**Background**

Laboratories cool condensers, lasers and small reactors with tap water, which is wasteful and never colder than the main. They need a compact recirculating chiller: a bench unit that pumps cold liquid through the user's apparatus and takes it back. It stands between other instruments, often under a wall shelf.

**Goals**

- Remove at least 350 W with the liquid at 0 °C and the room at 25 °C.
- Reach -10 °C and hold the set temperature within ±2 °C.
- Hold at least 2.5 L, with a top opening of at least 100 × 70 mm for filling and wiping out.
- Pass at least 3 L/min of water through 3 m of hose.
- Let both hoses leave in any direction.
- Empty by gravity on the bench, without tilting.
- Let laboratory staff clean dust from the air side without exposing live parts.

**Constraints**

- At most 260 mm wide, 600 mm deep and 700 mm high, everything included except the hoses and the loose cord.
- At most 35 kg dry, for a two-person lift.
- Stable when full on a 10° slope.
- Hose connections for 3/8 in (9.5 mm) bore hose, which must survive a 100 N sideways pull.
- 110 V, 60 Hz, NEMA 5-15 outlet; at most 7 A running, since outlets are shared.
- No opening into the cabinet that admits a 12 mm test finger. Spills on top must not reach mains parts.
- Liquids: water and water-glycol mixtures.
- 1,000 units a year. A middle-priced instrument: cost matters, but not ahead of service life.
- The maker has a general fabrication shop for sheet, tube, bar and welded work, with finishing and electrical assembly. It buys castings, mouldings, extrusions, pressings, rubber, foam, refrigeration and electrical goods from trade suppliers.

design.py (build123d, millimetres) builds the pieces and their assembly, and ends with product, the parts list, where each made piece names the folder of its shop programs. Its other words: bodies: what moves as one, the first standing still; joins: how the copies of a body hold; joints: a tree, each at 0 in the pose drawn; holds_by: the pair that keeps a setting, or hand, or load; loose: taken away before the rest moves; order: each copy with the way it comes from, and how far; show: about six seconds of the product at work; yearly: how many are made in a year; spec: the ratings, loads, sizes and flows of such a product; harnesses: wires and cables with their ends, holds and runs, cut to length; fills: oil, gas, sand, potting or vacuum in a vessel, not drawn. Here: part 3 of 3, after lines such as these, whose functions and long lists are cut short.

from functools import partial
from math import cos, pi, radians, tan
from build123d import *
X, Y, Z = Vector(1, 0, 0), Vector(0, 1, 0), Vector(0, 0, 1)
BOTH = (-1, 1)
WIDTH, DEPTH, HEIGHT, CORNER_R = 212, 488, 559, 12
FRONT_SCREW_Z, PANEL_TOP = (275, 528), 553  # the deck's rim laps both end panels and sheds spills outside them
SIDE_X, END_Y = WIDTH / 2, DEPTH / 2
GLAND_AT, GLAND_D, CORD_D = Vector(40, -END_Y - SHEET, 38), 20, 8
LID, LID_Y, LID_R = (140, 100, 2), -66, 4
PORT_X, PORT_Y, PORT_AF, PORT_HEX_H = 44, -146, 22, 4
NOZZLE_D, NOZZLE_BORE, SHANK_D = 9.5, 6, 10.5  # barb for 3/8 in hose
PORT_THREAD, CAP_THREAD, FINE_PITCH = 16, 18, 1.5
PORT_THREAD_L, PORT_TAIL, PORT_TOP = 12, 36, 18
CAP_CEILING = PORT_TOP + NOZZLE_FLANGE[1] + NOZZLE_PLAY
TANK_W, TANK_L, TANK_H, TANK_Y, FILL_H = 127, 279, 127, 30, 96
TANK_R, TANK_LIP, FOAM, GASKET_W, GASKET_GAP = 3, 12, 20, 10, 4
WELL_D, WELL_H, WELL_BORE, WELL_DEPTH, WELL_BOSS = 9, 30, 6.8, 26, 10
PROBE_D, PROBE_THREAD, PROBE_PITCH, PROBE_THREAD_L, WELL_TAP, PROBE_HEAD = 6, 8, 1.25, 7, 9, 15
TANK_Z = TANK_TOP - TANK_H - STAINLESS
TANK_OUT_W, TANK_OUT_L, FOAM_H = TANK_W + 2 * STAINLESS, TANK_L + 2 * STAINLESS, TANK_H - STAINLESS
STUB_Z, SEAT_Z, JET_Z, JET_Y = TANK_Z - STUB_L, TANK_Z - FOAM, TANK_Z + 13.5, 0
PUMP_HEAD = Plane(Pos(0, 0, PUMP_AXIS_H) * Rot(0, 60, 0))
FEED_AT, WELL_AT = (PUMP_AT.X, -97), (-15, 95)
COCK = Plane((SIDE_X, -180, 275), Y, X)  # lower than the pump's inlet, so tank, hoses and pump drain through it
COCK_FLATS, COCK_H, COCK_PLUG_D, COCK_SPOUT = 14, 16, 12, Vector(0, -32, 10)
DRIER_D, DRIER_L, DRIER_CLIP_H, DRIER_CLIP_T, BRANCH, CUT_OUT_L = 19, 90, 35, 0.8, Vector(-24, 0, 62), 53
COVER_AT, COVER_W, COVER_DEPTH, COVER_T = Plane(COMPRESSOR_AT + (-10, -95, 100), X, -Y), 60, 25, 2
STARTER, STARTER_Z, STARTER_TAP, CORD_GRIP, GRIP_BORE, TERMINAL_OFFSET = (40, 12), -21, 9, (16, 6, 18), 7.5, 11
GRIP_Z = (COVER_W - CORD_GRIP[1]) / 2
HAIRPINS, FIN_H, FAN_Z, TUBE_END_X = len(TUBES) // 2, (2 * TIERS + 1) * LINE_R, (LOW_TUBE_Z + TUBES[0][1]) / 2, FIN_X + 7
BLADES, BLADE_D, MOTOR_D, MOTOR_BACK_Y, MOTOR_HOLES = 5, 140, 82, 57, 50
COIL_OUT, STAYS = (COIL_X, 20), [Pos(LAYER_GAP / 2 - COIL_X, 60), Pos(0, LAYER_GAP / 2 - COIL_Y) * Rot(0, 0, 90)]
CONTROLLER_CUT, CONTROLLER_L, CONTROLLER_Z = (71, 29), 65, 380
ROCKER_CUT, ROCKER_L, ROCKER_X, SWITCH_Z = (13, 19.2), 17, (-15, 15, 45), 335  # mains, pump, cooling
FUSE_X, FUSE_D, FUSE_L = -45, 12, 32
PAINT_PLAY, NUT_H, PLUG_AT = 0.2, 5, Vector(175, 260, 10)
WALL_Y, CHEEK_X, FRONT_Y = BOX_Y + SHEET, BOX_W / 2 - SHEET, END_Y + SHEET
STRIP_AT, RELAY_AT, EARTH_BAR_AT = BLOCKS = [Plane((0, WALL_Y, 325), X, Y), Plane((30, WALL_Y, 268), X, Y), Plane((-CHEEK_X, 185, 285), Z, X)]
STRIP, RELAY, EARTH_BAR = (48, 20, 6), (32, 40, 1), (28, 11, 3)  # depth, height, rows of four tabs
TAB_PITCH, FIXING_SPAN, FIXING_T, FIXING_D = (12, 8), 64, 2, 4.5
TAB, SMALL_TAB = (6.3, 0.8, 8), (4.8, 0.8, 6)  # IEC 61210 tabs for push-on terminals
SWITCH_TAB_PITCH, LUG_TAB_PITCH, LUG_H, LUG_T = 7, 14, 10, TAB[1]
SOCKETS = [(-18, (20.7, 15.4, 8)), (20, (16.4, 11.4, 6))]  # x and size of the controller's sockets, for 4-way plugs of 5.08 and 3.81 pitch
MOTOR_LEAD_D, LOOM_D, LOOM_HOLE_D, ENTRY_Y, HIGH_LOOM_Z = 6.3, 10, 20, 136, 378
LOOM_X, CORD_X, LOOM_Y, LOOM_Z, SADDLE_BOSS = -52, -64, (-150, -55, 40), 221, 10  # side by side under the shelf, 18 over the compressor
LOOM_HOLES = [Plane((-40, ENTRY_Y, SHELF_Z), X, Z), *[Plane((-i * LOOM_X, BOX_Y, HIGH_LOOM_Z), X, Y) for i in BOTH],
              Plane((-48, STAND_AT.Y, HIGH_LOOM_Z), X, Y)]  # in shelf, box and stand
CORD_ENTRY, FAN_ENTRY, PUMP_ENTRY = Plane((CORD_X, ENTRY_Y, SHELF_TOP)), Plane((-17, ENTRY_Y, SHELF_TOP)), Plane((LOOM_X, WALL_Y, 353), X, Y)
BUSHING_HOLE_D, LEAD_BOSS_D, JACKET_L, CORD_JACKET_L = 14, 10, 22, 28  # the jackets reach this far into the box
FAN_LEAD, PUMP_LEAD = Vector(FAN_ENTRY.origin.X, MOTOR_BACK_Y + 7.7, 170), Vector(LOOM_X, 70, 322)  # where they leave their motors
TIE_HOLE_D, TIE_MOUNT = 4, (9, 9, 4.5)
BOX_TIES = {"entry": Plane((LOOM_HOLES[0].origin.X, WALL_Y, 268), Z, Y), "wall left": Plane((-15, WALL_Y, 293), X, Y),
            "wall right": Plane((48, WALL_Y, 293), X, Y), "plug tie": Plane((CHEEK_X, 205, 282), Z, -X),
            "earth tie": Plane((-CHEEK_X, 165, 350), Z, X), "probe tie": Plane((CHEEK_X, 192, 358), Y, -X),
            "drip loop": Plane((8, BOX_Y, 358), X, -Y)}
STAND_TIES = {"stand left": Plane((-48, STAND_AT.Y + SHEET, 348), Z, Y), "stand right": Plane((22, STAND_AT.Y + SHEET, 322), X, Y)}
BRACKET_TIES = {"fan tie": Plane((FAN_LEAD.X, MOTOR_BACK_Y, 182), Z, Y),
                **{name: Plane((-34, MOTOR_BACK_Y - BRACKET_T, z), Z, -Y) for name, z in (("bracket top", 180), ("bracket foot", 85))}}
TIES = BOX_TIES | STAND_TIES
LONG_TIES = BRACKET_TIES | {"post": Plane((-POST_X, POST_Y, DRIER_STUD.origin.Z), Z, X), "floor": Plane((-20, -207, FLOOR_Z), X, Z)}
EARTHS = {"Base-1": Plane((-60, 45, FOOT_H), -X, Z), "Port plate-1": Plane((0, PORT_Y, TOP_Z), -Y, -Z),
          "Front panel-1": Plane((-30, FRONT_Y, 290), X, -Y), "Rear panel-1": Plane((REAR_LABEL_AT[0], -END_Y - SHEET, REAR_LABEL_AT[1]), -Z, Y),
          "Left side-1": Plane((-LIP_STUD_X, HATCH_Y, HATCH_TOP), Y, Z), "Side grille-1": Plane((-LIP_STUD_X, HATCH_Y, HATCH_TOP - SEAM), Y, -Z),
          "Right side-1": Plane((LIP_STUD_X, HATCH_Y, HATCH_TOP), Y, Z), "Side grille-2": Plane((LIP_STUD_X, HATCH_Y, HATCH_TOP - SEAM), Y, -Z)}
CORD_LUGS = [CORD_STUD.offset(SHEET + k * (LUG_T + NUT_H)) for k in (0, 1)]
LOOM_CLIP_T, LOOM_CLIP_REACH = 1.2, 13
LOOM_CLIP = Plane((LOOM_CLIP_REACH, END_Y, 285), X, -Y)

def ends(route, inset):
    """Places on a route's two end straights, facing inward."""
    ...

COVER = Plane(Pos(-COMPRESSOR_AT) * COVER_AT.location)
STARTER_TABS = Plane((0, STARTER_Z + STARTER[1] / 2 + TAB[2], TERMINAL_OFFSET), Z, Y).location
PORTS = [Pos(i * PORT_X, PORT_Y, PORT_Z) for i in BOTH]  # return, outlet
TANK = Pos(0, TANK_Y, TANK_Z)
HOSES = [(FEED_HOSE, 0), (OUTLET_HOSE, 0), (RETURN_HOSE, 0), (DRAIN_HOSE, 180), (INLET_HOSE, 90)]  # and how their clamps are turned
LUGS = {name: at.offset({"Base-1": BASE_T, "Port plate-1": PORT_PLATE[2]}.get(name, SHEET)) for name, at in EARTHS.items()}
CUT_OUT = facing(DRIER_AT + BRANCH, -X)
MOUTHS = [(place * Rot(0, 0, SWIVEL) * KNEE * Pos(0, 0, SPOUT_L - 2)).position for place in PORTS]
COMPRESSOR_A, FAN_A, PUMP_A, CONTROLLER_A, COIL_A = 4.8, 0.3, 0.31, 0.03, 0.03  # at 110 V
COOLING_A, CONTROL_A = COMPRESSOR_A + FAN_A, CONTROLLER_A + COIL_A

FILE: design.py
MAINS_A = COOLING_A + PUMP_A + CONTROL_A
COLOURS = {"L": "black", "FUSED": "black", "ON": "brown", "PUMP": "orange", "CONTROL": "red", "DEMAND": "yellow", "COIL": "violet",
           "COOL": "blue", "N": "white", "PE": "green-yellow"}  # the nets, in the order in which the current passes them
LEAD_IN = 25  # from a tab's tip to its wire's first bend
PANEL_PLUG = {"by": "Mega-Fit 2x3", "at": (25, 210, 256), "row": Y}  # 600 V; the live half, in the box, has the shrouded sockets
TIE_COPY = {name: f"{piece}-{n}" for piece, ties in (("Tie mount", TIES), ("Long tie mount", LONG_TIES)) for n, name in enumerate(ties, 1)}


def wire(net, start, end, amps=0):
    return [net, start, end, f"AWG16 600 V {COLOURS[net]}", amps]


def dressed(*via):
    return {"via": list(via), "dressed": True}


def covered(cover, *via):
    return {"via": list(via), "cover": cover}


def push_ons(on, tips, pins, size=TAB, **more):
    """Terminals on tabs whose tips lie on a plane, each at its (x, y) there."""
    pins = {pin: tips.from_local_coords(at) for pin, at in pins.items()}
    return {"on": on, "by": f"spade {size[0]}", "at": sum(pins.values(), Vector()) / len(pins), "out": tips.z_dir, "row": tips.x_dir, "pins": pins, **more}


def block(on, at, size, ways, *pins):
    """Tabs of a block, named by way and row."""
    depth, height, rows = size
    grid = {f"{way}{row + 1 if rows > 1 else ''}": ((k - 1.5) * TAB_PITCH[0], (row - (rows - 1) / 2) * TAB_PITCH[1])
            for k, way in enumerate(ways) for row in range(rows)}
    return push_ons(on, at.offset(height), {pin: grid[pin] for pin in pins})


on_strip = partial(block, "Terminal strip-1", STRIP_AT, STRIP, ("PUMP", "L", "N", "COOL"))
on_relay = partial(block, "Relay-1", RELAY_AT, RELAY, ("A1", "A2", "NO", "COM"))
on_bar = partial(block, "Earth bar-1", EARTH_BAR_AT, EARTH_BAR, "ABCD")


def on_row(on, tips, *pins):
    return push_ons(on, tips, {pin: place.position for pin, place in zip(pins, GridLocations(*TAB_PITCH, 1, len(pins)))})


def on_switch(on, x, length, **pins):
    """Each pin is the upper (1) or the lower tab (-1)."""
    return push_ons(on, Plane((x, FRONT_Y - length, SWITCH_Z), X, -Y), {pin: (0, j * SWITCH_TAB_PITCH / 2) for pin, j in pins.items()}, SMALL_TAB)


def on_rocker(n, **pins):
    return on_switch(f"Rocker switch-{n}", ROCKER_X[n - 1], ROCKER_L, **pins)


def on_fuse(**pins):  # IN is the holder's far contact, so the cap is dead once it is drawn
    return on_switch("Fuse holder-1", FUSE_X, FUSE_L, **pins)


def on_lug(sheet, side, **more):
    at = LUGS[sheet].offset(LUG_H)
    return push_ons(f"Earth lug-{list(EARTHS).index(sheet) + 1}", Plane(at.origin, -at.y_dir, at.z_dir), {"1": (0, side * LUG_TAB_PITCH / 2)}, **more)


def on_cord_stud(k, out):
    return {"on": "Cord stud-1", "by": "ring M4", "at": CORD_LUGS[k].origin, "out": out, "row": Y}


def on_controller(k, pitch, **more):
    return {"on": "Controller-1", "by": f"pluggable {pitch} 4", "at": (SOCKETS[k][0], FRONT_Y - CONTROLLER_L, CONTROLLER_Z), "out": -Y, "row": X, **more}


def tied(d, *names):
    """Ties round a bundle d across."""
    places = TIES | LONG_TIES
    return {name: {"tie": TIE_COPY[name], "at": places[name].offset(TIE_MOUNT[2] + d / 2).origin, "along": places[name].x_dir} for name in names}


def saddled(x):
    return {f"saddle {n}": {"by": f"Wire saddle-{n}", "at": (x, y, LOOM_Z), "along": Y} for n, y in enumerate(LOOM_Y, 1)}


def in_line(by, at):
    return {"by": by, "at": at.origin, "along": at.z_dir}


def sheathed(kind, d, core, start, live, amps, *terminals):
    """A three-core cable, and its cores from the jacket's end to their terminals."""
    cores = [(live, "L", "black", amps), ("N", "N", "white", amps), ("PE", "PE", "green-yellow", 0)]
    return {"cables": [{"kind": kind, "d": d, "from": start, "to": "jacket", "cores": [[net, pin, pin, colour, a] for net, pin, colour, a in cores]}],
            "wires": [[net, f"jacket.{pin}", end, f"{core} {colour}", a] for (net, pin, colour, a), end in zip(cores, terminals)]}


def harness(name, after, ends, runs, **more):
    """Dressed wires are led square onto their push-ons."""
    for via in [run["via"] for run in runs if "dressed" in run]:
        for index, end in ((2, ends.get(via[0], {})), (-1, ends.get(via[-1], {}))):
            if "pins" in end:
                via.insert(index, end["at"] + end["out"] * LEAD_IN)
    return {"name": name, "after": after, "ends": ends, "runs": runs, **more}


def link(name, after, net, run, amps=0, **ends):
    """A single wire between two terminals."""
    pins = [f"{end}.{pin}" for end in ends for pin in ends[end].get("pins", "1")]
    return harness(name, after, ends, [run], wires=[wire(net, *pins, amps)])


# From the panel's plug through the box and under the shelf to compressor, pressure switch and base
CHASSIS_LOOM = harness(
    "Chassis loom", "Block nut-6",
    ends={"plug": PANEL_PLUG | {"out": X, "mates": "Panel loom.plug"}, "supply": on_strip("PUMP2", "L2", "N2"), "load": on_strip("N4", "COOL4"),
          "contact": on_relay("COM"), "coil": on_relay("A1"), "bar": on_bar("B2", "B3"), "base": on_lug("Base-1", -1),
          "compressor": on_row("Compressor-1", Plane(COVER_AT.location * STARTER_TABS), "L", "N", "PE"),
          "cut-out": on_row("Pressure switch-1", Plane(CUT_OUT).offset(CUT_OUT_L + TAB[2]), "1", "2")},
    holds={**tied(8.4, "plug tie"), **tied(6.2, "wall left"), **tied(3.2, "wall right", "bracket top", "bracket foot"), **tied(LOOM_D, "entry"),
           **saddled(LOOM_X), "grip": in_line("Compressor-1", Plane(COVER_AT.from_local_coords((0, GRIP_Z, TERMINAL_OFFSET))))},
    runs=[["plug", 44, "plug tie"], dressed("plug tie", 148, (65, 205, 305), (65, 168, 337), "supply"),
          dressed("plug tie", 76, (65, 205, 300), (48, 190, 300), "contact"),
          dressed("plug tie", 104, (66, 205, 298), (68, 129, 293), "wall right"), ["wall right", 63, "wall left", 40, "entry"],
          dressed("wall left", 103, (1, 131, 293), (1, 148, 286), (-6, 165, 268), (-6, 188, 268), "coil"),
          dressed("entry", 125, (-40, 133, 300), (-36, 150, 321), (-25, 168, 321), "load"), dressed("entry", 70, (-40, 133, 285), "bar"),
          covered("sleeve", "entry", 135, LOOM_HOLES[0].origin, "saddle 3", 95, "saddle 2", 95, "saddle 1"),
          covered("sleeve", "saddle 1", 105, (-35, -185, 205), "grip"), ["grip", 22, "compressor"],
          covered("sleeve", "saddle 1", 100, (-52, -200, 205), "cut-out"),
          ["saddle 3", 68, (-45, 24, 208), "bracket top", 95, "bracket foot", 49, "base"]],
    wires=[wire("L", "supply.L2", "plug.1", MAINS_A), wire("ON", "plug.2", "contact.COM", COOLING_A), wire("PUMP", "plug.3", "supply.PUMP2", PUMP_A),
           wire("N", "supply.N2", "plug.4", CONTROLLER_A), wire("DEMAND", "plug.5", "cut-out.1", COIL_A), wire("COIL", "cut-out.2", "coil.A1", COIL_A),
           wire("COOL", "load.COOL4", "compressor.L", COMPRESSOR_A), wire("N", "load.N4", "compressor.N", COMPRESSOR_A),
           wire("PE", "bar.B2", "compressor.PE"), wire("PE", "bar.B3", "base.1")])

RELAY_LINKS = harness(
    "Relay links", "Block nut-6", ends={"relay": on_relay("A2", "NO"), "strip": on_strip("N3", "COOL3")},
    runs=[dressed("relay", 97, (34, 170, 329), "strip")],
    wires=[wire("N", "relay.A2", "strip.N3", COIL_A), wire("COOL", "relay.NO", "strip.COOL3", COOLING_A)])

FAN_CABLE = harness(
    "Fan lead", "Lead bushing-1",
    ends={"fan": {"on": "Fan motor-1", "by": "lead", "at": FAN_LEAD, "out": Z}, "jacket": in_line("strip", FAN_ENTRY.offset(JACKET_L)),
          "strip": on_strip("N6", "COOL6"), "bar": on_bar("A2")},
    holds={**tied(MOTOR_LEAD_D, "fan tie"), "bushing": in_line("Lead bushing-1", FAN_ENTRY)},
    runs=[["fan", 12, "fan tie", 117, (FAN_LEAD.X, 100, 212), "bushing", JACKET_L, "jacket"],
          dressed("jacket", 80, (-17, 136, 280), (-5, 166, 290), "strip"), dressed("jacket", 97, (-17, 136, 280), (-20, 165, 280), (-16, 185, 267), "bar")],
    **sheathed("3x1 cable", MOTOR_LEAD_D, "1 mm2", "fan", "COOL", FAN_A, "strip.COOL6", "strip.N6", "bar.A2"))

# It rises to the box, so that drips run away from the bushing
PUMP_CABLE = harness(
    "Pump lead", "Lead bushing-2",
    ends={"pump": {"on": "Pump-1", "by": "lead", "at": PUMP_LEAD, "out": Z}, "jacket": in_line("strip", PUMP_ENTRY.offset(JACKET_L)),
          "strip": on_strip("PUMP1", "N1"), "bar": on_bar("C1")},
    holds={"bushing": in_line("Lead bushing-2", PUMP_ENTRY)},
    runs=[["pump", 72, "bushing", JACKET_L, "jacket"], dressed("jacket", 76, (-52, 168, 353), "strip"),
          dressed("jacket", 126, (-52, 160, 353), (-27, 176, 335), (-25, 180, 291), (-25, 193, 291), "bar")],
    **sheathed("3x1 cable", MOTOR_LEAD_D, "1 mm2", "pump", "PUMP", PUMP_A, "strip.PUMP1", "strip.N1", "bar.C1"))

# SJT 16/3; its 1.8 m outside lie coiled by the right side. Inside, two ties keep it clear of the compressor
CORD_TURNS = [(110, 280, 350), (280, 145, 250), (145, 255, 335), (255, PLUG_AT.X, 250)]  # half turns on the floor: from x, to x, at y
CORD_COIL = [Vector((a + b) / 2, y, CORD_D / 2) + (X * (a - b) / 2).rotate(Axis.Z, -45 * k) for a, b, y in CORD_TURNS for k in range(5)]
CORD = harness(
    "Mains cord", "Cord bushing-1",
    ends={"plug": {"on": "Mains plug-1", "by": "mould", "at": PLUG_AT, "out": -Y}, "jacket": in_line("strip", CORD_ENTRY.offset(CORD_JACKET_L)),
          "strip": on_strip("L5", "N5"), "stud": on_cord_stud(0, (-1, 0, 1))},
    holds={"gland": {"by": "Cable gland-1", "at": GLAND_AT - Y * 10, "along": Y, "after": "@rear"}, **tied(CORD_D, "floor", "post"), **saddled(CORD_X),
           "bushing": in_line("Cord bushing-1", CORD_ENTRY)},
    runs=[["plug", 1800, *CORD_COIL[::-1], (128, -220, CORD_D / 2), GLAND_AT + (66, -45, -16), GLAND_AT + (24, -53, -4), "gland"],
          ["gland", 92, "floor", 147, "post", 96, "saddle 1", 95, "saddle 2", 95, "saddle 3",
           126, (CORD_X, 105, 204), "bushing", CORD_JACKET_L, "jacket"],
          dressed("jacket", 105, (-64, 136, 284), (-32, 154, 299), (-20, 168, 313), "strip"),
          dressed("jacket", 118, (-64, 136, 280), (-69, 162, 292), (-69, 148, 342), (-69, 126, 342), "stud")],
    **sheathed("3x1.31 SJT cable", CORD_D, "AWG16", "plug", "L", MAINS_A, "strip.L5", "strip.N5", "stud.1"))

# Wired on the bench; it hangs on one plug, at the end of a service loop. Three crimp splices under shrink sleeve share out the switched nets
PANEL_LOOM = harness(
    "Panel loom", "Loom clip-1",
    ends={"plug": PANEL_PLUG | {"out": -X, "mates": "Chassis loom.plug"}, "splices": in_line("splice", Plane((0, 236, 302))),
          "fuse": on_fuse(IN=-1), "mains": on_rocker(1, OUT=-1), "pump": on_rocker(2, IN=1, OUT=-1), "cooling": on_rocker(3, IN=1, OUT=-1),
          "controller": on_controller(0, 5.08, exit=-Z)},  # supply live and neutral, contact common and normally open
    holds={"clip": in_line("Loom clip-1", Plane(LOOM_CLIP.from_local_coords((-LOOM_CLIP_REACH, 0, LOOM_CLIP_T + LOOM_D / 2))))},
    runs=[covered("spiral", "plug", 150, (-30, 203, 252), (-48, 218, 251), (-28, 233, 251), "clip"), ["clip", 17, "splices"],
          dressed("splices", 114, (0, 236, 318), (0, 212, 356), (-18, 175, 356), "controller"),
          *[dressed("splices", length, (0, 236, 316), (x, FRONT_Y - depth - LEAD_IN, 314), end) for end, length, x, depth in zip(
              ("fuse", "mains", "pump", "cooling"), (98, 68, 72, 92), (FUSE_X, *ROCKER_X), (FUSE_L, *[ROCKER_L] * 3))]],
    wires=[wire("L", "plug.1", "fuse.IN", MAINS_A), wire("ON", "mains.OUT", "splices.1", MAINS_A),
           wire("ON", "splices.1", "plug.2", COOLING_A), wire("ON", "splices.1", "pump.IN", PUMP_A + CONTROL_A),
           wire("PUMP", "pump.OUT", "splices.2", PUMP_A + CONTROL_A), wire("PUMP", "splices.2", "plug.3", PUMP_A),
           wire("PUMP", "splices.2", "cooling.IN", CONTROL_A), wire("CONTROL", "cooling.OUT", "splices.3", CONTROL_A),
           wire("CONTROL", "splices.3", "controller.1", CONTROLLER_A), wire("CONTROL", "splices.3", "controller.3", COIL_A),
           wire("N", "plug.4", "controller.2", CONTROLLER_A), wire("DEMAND", "controller.4", "plug.5", COIL_A)])

# Three-wire Pt100: a drip loop, a grommet of its own, and a service loop beside the controller, away from the mains. The screen ends on pin 4 only
PROBE_CABLE = harness(
    "Probe lead", "Block nut-6",
    ends={"probe": {"on": "Sensor-1", "by": "lead", "at": (*WELL_AT, TANK_Z - WELL_BOSS - PROBE_HEAD), "out": -Z},
          "controller": on_controller(1, 3.81, fitted_in_place=True)},
    holds=tied(3, "drip loop", "probe tie"),
    runs=[["probe", 64, "drip loop", 138, (38, 102, 366), LOOM_HOLES[2].origin, "probe tie",
           150, (64, 212, 378), (60, 192, 397), (56, 165, 388), (38, 150, 382), "controller"]],
    cables=[{"kind": "3x0.14 screened PTFE cable", "d": 3, "from": "probe", "to": "controller",
             "cores": [["RTD A", "1", "1", "white", 0.001], ["RTD B", "2", "2", "red", 0.001], ["RTD SENSE", "3", "3", "red", 0]]}])

# The tabs on the sides are reached through their openings, the deck's from the rear
TAPED_Z = SEAT_Z - 3.3  # under the tank's foam
EARTH_LOOM = harness(
    "Earth loom", "@drain hose",
    ends={"bar": on_bar("D1", "D2", "D3"), "left": on_lug("Left side-1", -1, after="@side 1"), "right": on_lug("Right side-1", -1, after="@side 2"),
          "deck": on_lug("Port plate-1", -1, after="@deck")},
    holds={**tied(6.5, "earth tie", "stand left"), **tied(3.2, "stand right"), "fork": {"at": (-48, -40, HIGH_LOOM_Z), "along": Y},
           "tape 1": {"by": "tape", "on": "Floor foam-2", "at": (LOOM_X, 60, TAPED_Z), "along": Y},
           **{f"tape {n}": {"by": "tape", "on": on, "at": (-12, TANK_Y - TANK_OUT_L / 2 - FOAM - 1.6, z), "along": Z}
              for n, on, z in ((2, "Floor foam-1", 420), (3, "Rear foam-2", 490))}},
    runs=[dressed("bar", 83, (-38, 165, 305), (-66, 165, 330), "earth tie"),
          dressed("earth tie", 151, (-66, 165, HIGH_LOOM_Z), (LOOM_X, 140, HIGH_LOOM_Z), (LOOM_X, 108, HIGH_LOOM_Z),
                  (LOOM_X, 92, 372), (LOOM_X, 82, TAPED_Z), "tape 1"),  # it dips, so that drips fall off before the grommet
          ["tape 1", 105, "fork", 44, "stand left", 95, (-70, -45, 330), "left"], ["stand left", 86, "stand right", 115, (65, -45, 318), (90, -22, 336), "right"],
          ["fork", 140, LOOM_HOLES[3].origin, (-46, -120, 382), (-20, -136, 398), "tape 2", 70, "tape 3", 48, "deck"]],
    wires=[wire("PE", f"bar.D{n}", f"{end}.1") for n, end in enumerate(("left", "right", "deck"), 1)])

HARNESSES = [
    CHASSIS_LOOM, RELAY_LINKS, FAN_CABLE, PUMP_CABLE, PROBE_CABLE, EARTH_LOOM, CORD, PANEL_LOOM,
    link("Fuse link", "Loom clip-1", "FUSED", dressed("fuse", 49, "mains"), MAINS_A, fuse=on_fuse(OUT=1), mains=on_rocker(1, IN=1)),
    link("Earth link", "Earth nut-9", "PE", dressed("stud", 63, (-52, 131, 302), (-48, 158, 302), "bar"), stud=on_cord_stud(1, -Z), bar=on_bar("C3")),
    # Each loose panel's lead reaches far enough to unlatch it outside; a grille comes off before its side, the rear panel before the deck
    link("Front earth", "Earth nut-10", "PE", dressed("bar", 221, (-20, 202, 270), (54, 217, 272), (54, 217, 292), "panel"),
         bar=on_bar("A1"), panel=on_lug("Front panel-1", -1)),
    link("Rear earth", "@deck", "PE", ["deck", 300, (5, -160, 430), (15, -180, 390), (30, -200, 430), "panel"],
         deck=on_lug("Port plate-1", 1), panel=on_lug("Rear panel-1", 1)),
    *[link(f"Grille earth {n}", f"@side {n}", "PE", dressed("side", 235, (i * 80, 80, 325), (i * 80, 80, 270), "grille"),
           side=on_lug(side, 1), grille=on_lug(f"Side grille-{n}", 1)) for n, i, side in ((1, -1, "Left side-1"), (2, 1, "Right side-1"))]]


def copies(name, *numbers):
    return [f"{name}-{n}" for n in numbers]


def every(name, count, first=1):
    return copies(name, *range(first, first + count))


def put(names, *moves):
    """One step of assembly; the moves lead from the place outward."""
    step = {"put": [names] if isinstance(names, str) else names}
    return step | {"path": list(moves)} if moves else step


def group(name, steps, *moves):
    return [{"group": name, "steps": steps}, put("@" + name, *moves)]


def earthed(name):
    n, up = list(EARTHS).index(name) + 1, EARTHS[name].z_dir * 15
    return [put(f"Earth stud-{n}", -up), put(f"Earth lug-{n}", up), put(f"Earth nut-{n}", up)]


def tie_mounts(places, *moves):
    return [put(TIE_COPY[name], (TIES | LONG_TIES)[name].z_dir * 20, *moves) for name in places]


def in_place(name, how):
    return put(name) | {"in_place": how}


def swung(step, at, axis, angle):
    return step | {"turn": {"at": at, "axis": axis, "angle": angle}}


def hose_steps(name, *moves):
    n = [hose for hose, spigot in HOSE_ENDS].index(name)
    clamps = [put(f"Hose clamp-{n + k}", -Plane(end).z_dir * 20) for k, end in enumerate(ends(HOSES[n // 2][0], 0), 1)]
    return group(name.lower(), [put(f"{name}-1"), *clamps], *moves)


def plate_steps(n, out):
    inserts = [put(every("Shroud stud", 2, 2 * n - 1), Y * 15), put(every("Condenser nut", 2, 2 * n - 1), Z * 15)]
    return group(f"plate {n}", [put(END_PLATES[n - 1]), *inserts], out * 20)


def side_steps(n, out, *fittings):
    inserts = [put(f"Shelf stud-{n}", Y * 20), put(every("Rim nut", 2, 2 * n - 1), -out * 25),
               put(copies("Panel nut", *range(n, 7, 2)), Y * 20), put(copies("Panel nut", *range(n + 6, 15, 2)), -Y * 20)]
    return [*group(f"side {n}", [put(SIDES[n - 1]), *inserts, *earthed(SIDES[n - 1]), *fittings], out * 60),
            put(every("Side screw", 4, 4 * n - 3), -Z * 30), put(f"Shelf nut-{n}", -Y * 12, Z * 20 - out * 20, Y * 40)]


def clinched(name, sheets, each):
    return [[f"{name}-{n + 1}", sheets[n // each], "press"] for n in range(each * len(sheets))]


def made(material, finish, *names, **more):
    return {name: {"folder": name.lower().replace(" ", "_"), "material": material, "finish": finish, **more} for name in names}


def bought(what, *names, **more):
    return {name: {"bought": what, **more} for name in names}


def thread(male, d, pitch, start, end, x=0, y=0):
    return {"male": male, "d": d, "pitch": pitch, "from": [x, y, start], "to": [x, y, end]}


PORT_THREADS = [thread(True, CAP_THREAD, FINE_PITCH, PORT_TOP, PORT_HEX_H), thread(True, PORT_THREAD, FINE_PITCH, 0, -PORT_THREAD_L)]
CAP_THREADS = [thread(False, CAP_THREAD, FINE_PITCH, PORT_HEX_H, CAP_CEILING)]
COVER_THREAD = thread(False, 4, 0.7, 0, 0) | {end: COVER.from_local_coords((0, STARTER_Z, COVER_DEPTH - COVER_T - depth))
                                              for end, depth in (("from", 0), ("to", STARTER_TAP))}
SIDES, END_PLATES = ["Left side-1", "Right side-1"], ["Left end plate-1", "Right end plate-1"]
FAN = "condenser fan 115 V 20 W 3000 rpm, impedance-protected shaded-pole motor with 140 mm aluminium blade"
DRAIN_COCK = "quarter-turn angle drain cock, bulkhead M16 x 1.5 with flats, barbs 13 and 9.5"
HOSE_ENDS = [("Feed hose", "Hose tee-1"), ("Feed hose", "Hose stub-1"), ("Outlet hose", "Pump-1"), ("Outlet hose", "Port-2"),
             ("Return hose", "Port-1"), ("Return hose", "Return tube-1"), ("Drain hose", "Hose tee-1"), ("Drain hose", "Drain cock-1"),
             ("Inlet hose", "Hose tee-1"), ("Inlet hose", "Pump-1")]
CIRCUIT = ["Charging tube-1", "Compressor-1", "Discharge line-1",
           *[f"{name}-{n}" for n in range(1, HAIRPINS) for name in ("Hairpin", "Return bend")], f"Hairpin-{HAIRPINS}",
           "Liquid line-1", "Drier-1", "Capillary-1", "Reducer-1", "Evaporator-1", "Suction line-1", "Compressor-1"]

product = {
    "name": "Benchtop recirculating chiller",
    "yearly": 1000,
    "pieces": {
        **made("steel DC01", "white paint", "Base", "Left side", "Right side", "Side grille", "Rear panel", "Front panel", "Intake grille",
               "Bench bracket"),
        **made("galvanised steel DX51D", "zinc steel", "Shelf", "Left end plate", "Right end plate", "Shroud", "Fan bracket", "Post",
               "Tank stand", "Electrical box"),
        **made("stainless steel 304", "polished stainless steel", "Deck", "Lid", "Handle"),
        **made("stainless steel 304", "stainless steel", "Lid pan", "Port plate", "Tank trough", "Tank side", "Hose stub", "Coil bush", "Return tube"),
        **made("stainless steel 304", "stainless steel", "Sensor well", threads=[thread(False, PROBE_THREAD, PROBE_PITCH, -WELL_BOSS, WELL_TAP - WELL_BOSS)]),
        # The tubes are annealed Cu-DHP, the foam firm and closed-cell, the PP a copolymer that stays tough at -15 C
        **made("copper", "copper", "Hairpin", "Return bend", "Discharge line", "Liquid line", "Capillary", "Reducer", "Suction line", "Charging tube"),
        **made("copper", "nickel", "Evaporator"),
        **made("aluminium 3003-H14", "aluminium", "Fin stack"),
        **made("foam", "black foam", "Floor foam", "Side foam", "End foam", "Rear foam"),
        **made("PET", "#c9c6d2 plastic", "Label", "Port label"),
        **made("PP-GF30", "#3c4146 plastic", "Port", threads=PORT_THREADS),
        **made("PP", "#8b9094 plastic", "Collar", threads=CAP_THREADS),
        **made("acetal (POM)", "#e2f6f6 plastic", "Nozzle", set=True),
        **made("acetal (POM)", "white plastic", "Coil stay"),
        **bought("hermetic compressor R404A 115 V 420 W with start relay, capacitor and overload protector", "Compressor",
                 material="steel", finish="black paint", grams=9000, threads=[COVER_THREAD]),
        **bought("terminal cover, supplied with the compressor", "Terminal cover", material="PBT-GF30 V0", finish="black plastic"),
        **bought("compressor mounting grommet", "Grommet", material="rubber NR", finish="black rubber"),
        **bought("spacer sleeve 9 x 6.4 x 21.5", "Mount sleeve", material="steel", finish="zinc steel"),
        **bought("large washer M6, 18 x 1.6", "Mount washer", material="steel", finish="zinc steel"),
        **bought("spun copper filter-drier 15 g, 1/4 in to capillary, with 1/4 in side port", "Drier", material="copper", finish="copper"),
        **bought("high-pressure switch 250 V 3 A, opens at 28 bar, manual reset, 1/4 in solder tail", "Pressure switch",
                 material="brass C260", finish="brass", grams=35),
        **bought("steel P-clip 19 x 12, M4", "Drier clip", material="steel", finish="zinc steel", flexible=True),
        **bought("self-adhesive closed-cell EPDM foam tape 10 x 6", "Tank gasket", material="foam", finish="black foam"),
        **bought("nylon cable tie 3.6 x 200", "Cable tie", material="PA6", finish="black plastic"),
        **bought("flanged rubber drain tube 10 x 7 x 225", "Drip tube", material="rubber EPDM", finish="black rubber"),
        **bought("slit foam pipe insulation 9.5 x 9", "Tail sleeve", material="foam", finish="black foam"),
        **bought("nylon tube clip 1/4 in, M4", "Tube clip", material="PA6", finish="black plastic", threads=[thread(False, 4, 0.7, 0, 10)]),
        **bought("slit foam pipe insulation 8 x 6", "Suction sleeve", material="foam", finish="black foam"),
        **bought(FAN, "Fan motor", material="steel", finish="dark grey paint", grams=900,
                 threads=[thread(False, 4, 0.7, 0, 10, i * MOTOR_HOLES / 2, j * MOTOR_HOLES / 2) for i in BOTH for j in BOTH]),
        **bought(FAN, "Fan blade", material="aluminium", finish="aluminium", grams=80),
        **bought("magnetic-drive pump 115 V 35 W with capacitor and thermal protector, 17 L/min, 2 m head", "Pump",
                 material="PP", finish="black plastic", grams=1600),
        # Each hose and the foam sleeve slid over it are drawn as one piece, bent as it lies. The foam tape round hose ends, tee,
        # pump head, return tube and the capillary's cold end is left out
        **bought("silicone hose 13 x 19 with foam jacket", "Feed hose", "Outlet hose", "Return hose", "Drain hose",
                 material="silicone", finish="black rubber", grams=60),
        **bought("silicone hose 13 x 19", "Inlet hose", material="silicone", finish="black rubber"),
        **bought("barbed hose tee 13", "Hose tee", material="PP", finish="white plastic"),
        **bought(DRAIN_COCK, "Drain cock", material="acetal (POM)", finish="white plastic", threads=PORT_THREADS[1:]),
        **bought(DRAIN_COCK, "Cock lever", material="PP", finish="grey plastic"),
        **bought("worm-drive hose clamp 12-22", "Hose clamp", material="stainless steel 304", finish="stainless steel"),
        **bought("ORING 9.5x2", "O-ring", material="rubber EPDM"),
        **bought("EPDM sealing washer 22 x 16 x 1.5", "Port seal", material="rubber EPDM", finish="black rubber"),
        **bought("screw-on rubber foot 24 x 20 with steel washer", "Foot", material="rubber", finish="black rubber"),
        **bought("panel temperature controller 115 V 3 W with LED display, Pt100 input and restart delay", "Controller",
                 material="PC V0", finish="black plastic", grams=110),
        **bought("screw-in Pt100 probe 6 x 35, M8", "Sensor", material="stainless steel 304", finish="stainless steel", grams=15,
                 threads=[thread(True, PROBE_THREAD, PROBE_PITCH, 0, -PROBE_THREAD_L)]),
        **bought("SWITCH rocker", "Rocker switch"),
        **bought("panel fuse holder 5 x 20 with fuse T10 A", "Fuse holder", material="bakelite", finish="black plastic",
                 threads=[thread(True, FUSE_D, 1, 0, -12)]),
        **bought("nylon panel nut M12 x 1", "Fuse holder nut", material="PA6", finish="black plastic", threads=[thread(False, FUSE_D, 1, 0, 3)]),
        **bought("terminal strip, 4 ways of six tabs, 300 V 20 A", "Terminal strip", material="PA6 V0", finish="black plastic", grams=35),
        **bought("power relay 30 A, coil 115 V 2 W", "Relay", material="PBT-GF30 V0", finish="black plastic", grams=90),
        **bought("brass earth bar with twelve tabs", "Earth bar", material="brass C260", finish="tin"),
        **bought("open cable grommet for a 20 mm hole", "Loom grommet", material="rubber EPDM", finish="black rubber"),
        **bought("screw-on nylon twin wire saddle M4, for 8 and 10 mm", "Wire saddle", material="PA6", finish="white plastic",
                 threads=[thread(False, 4, 0.7, 0, SADDLE_BOSS)]),
        **bought("push-in cable tie mount for a 4 mm hole in 1.2 mm sheet", "Tie mount", material="PA6 V0", finish="white plastic"),
        **bought("push-in cable tie mount for a 4 mm hole in 1.5 to 2 mm sheet", "Long tie mount", material="PA6 V0", finish="black plastic"),
        **bought("split snap-in strain relief bushing for 8 mm cord, 14 mm hole", "Cord bushing", material="PA6 V0", finish="black plastic"),
        **bought("split snap-in strain relief bushing for 6.3 mm cord, 14 mm hole", "Lead bushing", material="PA6 V0", finish="black plastic"),
        **bought("nylon P-clip 10 x 10, M4", "Loom clip", material="PA6 V0", finish="white plastic"),
        **bought("stud-mounted twin 6.3 mm earth tab M4, toothed", "Earth lug", material="brass C260", finish="tin"),
        **bought("nylon cable gland M20 x 1.5", "Cable gland", material="PA6", finish="white plastic", threads=[thread(True, GLAND_D, FINE_PITCH, 0, -8)]),
        **bought("nylon lock nut M20 x 1.5", "Gland nut", material="PA6", finish="white plastic", threads=[thread(False, GLAND_D, FINE_PITCH, 0, 6)]),
        **bought("nylon lock nut M16 x 1.5", "Port nut", "Drain nut", material="PA6", finish="grey plastic",
                 threads=[thread(False, PORT_THREAD, FINE_PITCH, 0, 5)]),
        **bought("mains plug NEMA 5-15P, moulded on a three-core cord", "Mains plug", material="PVC", finish="black plastic", grams=40),
        # Screws in metal that have no spring washer carry a locking patch
        **bought("ISO7045 M4x6", "Side screw", "Panel screw", "Condenser screw"),
        **bought("ISO7045 M4x8", "Bracket screw", "Cover screw", "Bench bracket screw"),
        **bought("ISO7045 M4x8", "Lid screw", material="stainless steel 304", finish="stainless steel"),
        **bought("ISO7045 M3x5", "Rim screw", material="stainless steel 304", finish="stainless steel"),
        **bought("ISO7045 M4x10", "Clip screw"),
        **bought("ISO7045 M4x12", "Foot screw"),
        **bought("ISO4017 M4x12", "Grille screw"),
        **bought("DIN137 M4", "Spring washer", "Grille washer"),
        **bought("CLINCH M4", "Base nut", "Panel nut", "Bracket nut", "Condenser nut"),
        **bought("CLINCH M3", "Rim nut"),
        **bought("STUD M4x10", "Shelf stud", "Unit stud", "Shroud stud", "Block stud", "Post stud", "Hanging stud", "Drier stud", "Loom stud"),
        **bought("STUD M4x15", "Cord stud"),
        **bought("STUD M4x10", "Earth stud", material="stainless steel 420", finish="stainless steel"),  # hard enough to clinch into 304
        **bought("STUD M4x8", "Grille pin"),
        **bought("STUD M6x35", "Mount stud"),
        **bought("ISO10511 M4", "Shelf nut", "Unit nut", "Shroud nut", "Earth nut", "Block nut", "Post nut", "Head nut", "Drier nut", "Loom nut"),
        **bought("ISO7040 M6", "Mount nut"),
    },
    "bodies": {"cabinet": ["Base-1"], "lid": ["Lid-1", "Lid pan-1", "Handle-1", *every("Lid screw", 2)],
               "return nozzle": ["Nozzle-1"], "outlet nozzle": ["Nozzle-2"], "fan": ["Fan blade-1"], "cock": ["Cock lever-1"]},
    "joins": [
        # Clinch studs and nuts fit holes of their own size, and hold by the sheet that flows into their undercut
        *clinched("Mount stud", ["Base-1"], 4), *clinched("Condenser nut", END_PLATES, 2), *clinched("Base nut", ["Base-1"], 16),
        *clinched("Shelf stud", SIDES, 1), *clinched("Panel nut", SIDES * 7, 1), *clinched("Rim nut", SIDES, 2),
        *clinched("Post stud", ["Base-1"], 2), *clinched("Hanging stud", ["Shelf-1"], 6), *clinched("Drier stud", ["Post-2"], 1),
        *clinched("Block stud", ["Electrical box-1"], 6), *clinched("Cord stud", ["Electrical box-1"], 1),
        *clinched("Unit stud", ["Shelf-1"], 8), *clinched("Shroud stud", END_PLATES, 2), *clinched("Bracket nut", ["Fan bracket-1"], 2),
        *clinched("Grille pin", every("Side grille", 2), 2), *clinched("Earth stud", list(EARTHS), 1), *clinched("Loom stud", ["Front panel-1"], 1),
        # The hairpins go in loose and are then expanded into fins and end plates; they are drawn and bent at their final size
        *[[name, "Fin stack-1", "press"] for name in every("Hairpin", HAIRPINS)],
        *[[name, plate, "crimp"] for name in every("Hairpin", HAIRPINS) for plate in END_PLATES],
        # Brazed by torch, not soft soldered; to 304 with a silver alloy that holds nickel
        *[[a, b, "solder"] for a, b in zip(CIRCUIT, CIRCUIT[1:])],
        *[["Evaporator-1", name, "solder"] for name in every("Coil bush", 2)], ["Pressure switch-1", "Drier-1", "solder"],
        ["Capillary-1", "Suction line-1", "solder"],  # soft solder
        ["Drier clip-1", "Drier-1", "clamp"], *[[tie, name, "tie"] for tie in every("Cable tie", 2) for name in ("Capillary-1", "Post-2")],
        *[[name, "Evaporator-1", "snap"] for name in every("Coil stay", 2)],
        # TIG seams on the tank; the beads that shut its upper corners are left out
        *[[name, "Tank trough-1", "weld"] for name in every("Tank side", 2) + every("Coil bush", 2) + ["Hose stub-1", "Return tube-1", "Sensor well-1"]],
        ["Port plate-1", "Deck-1", "weld"],  # spot welds
        # Contact adhesive on the foam, self-adhesive gasket and labels
        *[[name, "Tank trough-1", "glue"] for name in ("Floor foam-1", "End foam-1", "Rear foam-1", "Tank gasket-1")],
        *[[f"Side foam-{n}", f"Tank side-{n}", "glue"] for n in (1, 2)], ["Rear foam-2", "Rear foam-1", "glue"],
        *[["Floor foam-2", name, "glue"] for name in ("Floor foam-1", "Tank stand-1", "Electrical box-1")],
        ["Suction sleeve-1", "Suction line-1", "glue"], *[[name, "Evaporator-1", "glue"] for name in every("Tail sleeve", 2)],
        ["Label-1", "Rear panel-1", "glue"], ["Label-2", "Left side-1", "glue"], *[[name, "Deck-1", "glue"] for name in every("Port label", 2)],
        # Sealant, which also shuts the shelf's rear corners and the foot of the box from flange to flange
        ["Drip tube-1", "Shelf-1", "glue"],
        # The hoses stretch over their barbs, and the clamps are then screwed tight
        *[[f"Hose clamp-{n}", f"{hose}-1", "clamp"] for n, (hose, spigot) in enumerate(HOSE_ENDS, 1)],
        *[[f"{hose}-1", spigot, "press"] for hose, spigot in HOSE_ENDS],
        *[[name, "Front panel-1", "snap"] for name in ["Controller-1"] + every("Rocker switch", 3)],  # the rockers' barbs are left out
        ["Liquid line-1", "Tube clip-1", "snap"],
        ["Cord bushing-1", "Shelf-1", "snap"], ["Lead bushing-1", "Shelf-1", "snap"], ["Lead bushing-2", "Electrical box-1", "snap"],
        *[[mount, sheet, "snap"] for sheet, names in (("Electrical box-1", BOX_TIES), ("Tank stand-1", STAND_TIES), ("Fan bracket-1", BRACKET_TIES),
                                                      ("Post-1", ["post"]), ("Base-1", ["floor"])) for mount in map(TIE_COPY.get, names)],
    ],
    "joints": [
        {"name": "lid", "type": "slide", "on": "cabinet", "moves": "lid", "at": [0, LID_Y, HEIGHT], "axis": Z, "range": [0, 90], "loose": True},
        *[{"name": name, "type": "hinge", "on": "cabinet", "moves": f"{name} nozzle", "at": PORTS[n - 1].position, "axis": Z,
           "holds_by": [f"O-ring-{n}", f"Nozzle-{n}"]} for n, name in ((1, "return"), (2, "outlet"))],
        {"name": "fan", "type": "hinge", "on": "cabinet", "moves": "fan", "at": [0, MOTOR_BACK_Y + 50, FAN_Z], "axis": Y},
        {"name": "drain", "type": "hinge", "on": "cabinet", "moves": "cock", "at": COCK.origin, "axis": X, "range": [0, 90],
         "holds_by": ["Drain cock-1", "Cock lever-1"]},
    ],
    "harnesses": HARNESSES,
    # Clinch parts go in before the powder coat, and each loom before the panel that covers it. The tank is passivated before its coil goes in.
    # The last two joints are brazed on the open chassis, 70 under the foam and behind a shield; the circuit is leak tested,
    # charged with R404A and pinched off before sleeves, pump, electrics and sides are fitted
    "order": [
        put("Base-1"), put(every("Mount stud", 4) + every("Post stud", 2), -Z * 40),
        put(every("Base nut", 16), Z * 30), *earthed("Base-1"), *tie_mounts(["floor"]),
        put(every("Foot", 4), -Z * 20), put(every("Foot screw", 4), -Z * 30), put("Tube clip-1", Z * 20), put("Clip screw-1", -Z * 30),
        *group("condenser", [
            put("Fin stack-1"), *plate_steps(1, -X), put(every("Hairpin", HAIRPINS), -X * 180), *plate_steps(2, X),
            put(every("Return bend", HAIRPINS - 1), X * 30), put("Liquid line-1", X * 90), put("Shroud-1", -Y * 12, Z * 230),
            put(every("Shroud nut", 4), -Y * 20)], Z * 250),
        put(every("Condenser screw", 4), -Z * 30),
        *group("fan", [put("Fan bracket-1"), put(every("Bracket nut", 2), Z * 20), *tie_mounts(BRACKET_TIES), put(["Fan motor-1", "Fan blade-1"], Y * 20),
                       put(every("Spring washer", 4), -Y * 40), put(every("Bracket screw", 4), -Y * 40)], -Y * 20, Z * 250),
        put(every("Spring washer", 2, 5), -Z * 30), put(every("Bracket screw", 2, 5), -Z * 30),
        *group("compressor", [put("Compressor-1"), put(every("Grommet", 4), -Z * 20), put(every("Mount sleeve", 4), -Z * 30)], Z * 250),
        *[put(every(name, 2, first), Z * 14, Y * j * 20, Z * 10) for name in ("Mount washer", "Mount nut") for first, j in ((1, -1), (3, 1))],
        *group("drier", [put("Drier-1"), put("Capillary-1", -Z * 20, -X * 40), put("Pressure switch-1", -X * 20)], -Z * 12, -Y * 320),
        *[put(name, X * 70) for name in ("Discharge line-1", "Suction line-1", "Charging tube-1")],
        *[step for n, i in enumerate(BOTH, 1) for step in (
            *group(f"post {n}", [put(f"Post-{n}"), *([put("Drier stud-1", X * 15)] if i > 0 else tie_mounts(["post"]))], Z * 9, X * i * 12, -Y * 80),
            put(f"Post nut-{n}", Z * 9, -Y * 70))],
        in_place("Drier clip-1", "opened"), put("Drier nut-1", -X * 12, Z * 20, Y * 12, X * 8, Y * 20, X * 40), in_place(every("Cable tie", 2), "tied"),
        *group("shelf", [put("Shelf-1"), put(every("Unit stud", 8), -Z * 20), put(every("Hanging stud", 6) + ["Loom grommet-1"], Z * 30),
                         put(every("Wire saddle", 3), -Z * 20)], Z * 10, -X * 200),
        put(every("Head nut", 2), -Z * 8, -Y * 70), put("Head nut-3", -Z * 12, X * 120), put("Drip tube-1", Z * 240),
        *group("box", [put("Electrical box-1"), put(every("Block stud", 4) + ["Cord stud-1"], -Y * 20), put(every("Block stud", 2, 5), -X * 20),
                       put(every("Loom grommet", 2, 2), Y * 130), *tie_mounts(BOX_TIES, -Z * 140)], Z * 150),
        *group("stand", [put("Tank stand-1"), put("Loom grommet-4", Y * 60), *tie_mounts(STAND_TIES, Y * 40)], Z * 150),
        put(every("Unit nut", 4, 5), Z * 22, -X * 140),
        *group("tank", [
            put("Tank trough-1"), put(["Hose stub-1", "Sensor well-1"] + every("Coil bush", 2), -Z * 40), put("Return tube-1", -Y * 130),
            put("Tank side-1", -X * 20), put("Tank side-2", X * 20), put("Evaporator-1", Z * 230), put("Reducer-1", -Z * 20),
            *[swung(put(f"Coil stay-{n}", Z * 130), (TANK * place).position, Z, 90) for n, place in enumerate(STAYS, 1)],
            put("Sensor-1", -Z * 50), put("End foam-1", Y * 30), *[in_place(name, "threaded") for name in every("Rear foam", 2)],
            put(every("Side foam", 2), -Z * 150), put("Floor foam-1", -Z * 110), put("Floor foam-2", -Z * 110)], Z * 100),
        put("Tail sleeve-1", -X * 160), put("Tail sleeve-2", X * 80), in_place("Suction sleeve-1", "opened"),
        put(["Terminal strip-1", "Relay-1"], Y * 20, Z * 20, Y * 110), put(every("Block nut", 4), Y * 130),
        put("Earth bar-1", X * 20, Z * 20, Y * 90), put(every("Block nut", 2, 5), X * 20, Z * 20, Y * 90),
        put("Lead bushing-1", Z * 30, Y * 130), put("Terminal cover-1", -Y * 70), put("Cover screw-1", -Y * 50),
        put("Pump-1", Z * 22, -X * 150), put(every("Unit nut", 2), Z * 20, -X * 40), put(every("Unit nut", 2, 3), Z * 20, X * 80),
        put("Lead bushing-2", Y * 130),
        *hose_steps("Inlet hose", -Y * 60, -X * 90), put("Hose tee-1", -Y * 25, -X * 90),
        put("Hose clamp-1", Z * 30, -X * 120), put("Hose clamp-2", -Z * 30, -X * 120), put("Feed hose-1", -X * 120),  # bowed, and pushed onto both barbs
        *hose_steps("Outlet hose", PUMP_HEAD.z_dir * 21, X * 80), *hose_steps("Return hose", Z * 100), *hose_steps("Drain hose", -Y * 130),
        *side_steps(2, X, put(["Drain cock-1", "Cock lever-1"], X * 50), put("Drain nut-1", -X * 50)), *side_steps(1, -X),
        # The clamps at cock and ports are reached through the rear opening, 64 and 98 away
        put("Tank gasket-1", Z * 20),
        *group("deck", [put("Port plate-1"), earthed("Port plate-1")[0], put("Deck-1", Z * 30), *earthed("Port plate-1")[1:],
                        put(every("Port seal", 2), Z * 20), put(every("Port", 2), Z * 50), put(every("Port nut", 2), -Z * 50)], Z * 60),
        put(every("Rim screw", 2), -X * 20), put(every("Rim screw", 2, 3), X * 20),
        # The cord is threaded through the slack gland and laid through the open rear; the panel slides up along it, and the gland is tightened
        {"group": "rear", "steps": [put("Rear panel-1"), *earthed("Rear panel-1"), put("Cable gland-1", -Y * 20), put("Gland nut-1", Y * 20)]},
        put("Mains plug-1", X * 20), put("Cord bushing-1", Z * 30, X * 25 + Y * 15, Y * 115),
        *[put(name, Y * 130) for name in every("Earth nut", 2, len(EARTHS) + 1)],
        swung(put("@rear", -Z * 10, -Y * 30), [0, -END_Y, PANEL_TOP], X, -1), put(every("Panel screw", 4), -Y * 20),
        put(every("Bench bracket", 2), -Y * 20), put(every("Bench bracket screw", 2), -Y * 20),
        # The front panel comes wired; while it stands off, its loom, the probe and its earth lead are plugged
        *group("front", [put("Front panel-1"), put("Loom stud-1", Y * 15), *earthed("Front panel-1"), put("Fuse holder-1", Y * 50),
                         put("Fuse holder nut-1", -Y * 50), put(["Controller-1"] + every("Rocker switch", 3), Y * 80),
                         put("Loom clip-1", -Y * 70), put("Loom nut-1", -Y * 70)], -Z * 10, Y * 80),
        put("Intake grille-1", Y * 20), put(every("Panel screw", 8, 5), Y * 20),
        *group("left grille", [put("Side grille-1"), put(every("Grille pin", 2), -Z * 15), *earthed("Side grille-1")], -Z * 8, -X * 30),
        *group("right grille", [put("Side grille-2"), put(every("Grille pin", 2, 3), -Z * 15), *earthed("Side grille-2")], -Z * 8, X * 30),
        put(every("Grille washer", 4), -Z * 30), put(every("Grille screw", 4), -Z * 30),
        put(every("O-ring", 2), Z * 20),
        *[step for n in (1, 2) for step in group(f"nozzle {n}", [put(f"Collar-{n}"), put(f"Nozzle-{n}", -Z * 70)], Z * 30)],
        put("Label-1", -Y * 10), put("Label-2", -X * 10), put(every("Port label", 2), Z * 10),
        *group("lid", [put("Lid-1"), put("Lid pan-1", -Z * 20), put("Handle-1", Z * 20), put(every("Lid screw", 2), -Z * 20)], Z * 80),
    ],
    "show": [{"move": {"lid": 80}, "seconds": 1}, {"move": {"lid": 0}, "seconds": 1},
             {"move": {"outlet": 250, "return": -110}, "seconds": 1.5}, {"light": True, "seconds": 0.5},
             {"move": {"fan": 2160}, "seconds": 2.5, "steady": True}],
    "fills": [{"in": "Tank trough-1", "of": "water", "litres": 3}],  # half glycol for use below 10 C
    "spec": {"size": [None, None, 625], "grams": 27000, "volts": 110, "watts": 500, "range_c": [-15, 25], "bar": 0.2,  # dry mass; the coolant's pressure
             "meets": ["water", "ethylene glycol", "ethanol"], "hot": {"Discharge line-1": 80},
             "wetted": ["Tank trough-1", "Evaporator-1", "Sensor well-1", "Hose stub-1", "Return tube-1", "Pump-1", "Hose tee-1", "Drain cock-1",
                        "Cock lever-1", "Feed hose-1", "Inlet hose-1", "Outlet hose-1", "Return hose-1", "Drain hose-1",
                        *[copy for name in ("Tank side", "Coil bush", "Coil stay", "Port", "O-ring", "Nozzle") for copy in every(name, 2)]],
             "mates": [[name, "hose barb 3/8"] for name in every("Nozzle", 2) + ["Drain cock-1"]],
             "loads": [{"in": "Hairpin-1", "bar": 32}, {"in": "Evaporator-1", "bar": 15}, {"on": "Nozzle-1", "newtons": 100, "way": Y}],
             "flows": [{"of": "water", "bar": 0.2, "in": [*FEED_AT, TANK_Z - 2], "out": MOUTHS[1], "bore": NOZZLE_BORE},
                       {"of": "water", "bar": 0.2, "in": MOUTHS[0], "out": [-PORT_X, JET_Y - 2, JET_Z], "bore": NOZZLE_BORE},
                       {"of": "water", "bar": 0.03, "in": [*FEED_AT, TANK_Z - 2], "out": COCK.from_local_coords(COCK_SPOUT + Y * 2),
                        "open": {"drain": 90}, "shut": {"drain": 0}, "bore": NOZZLE_BORE}]},
}
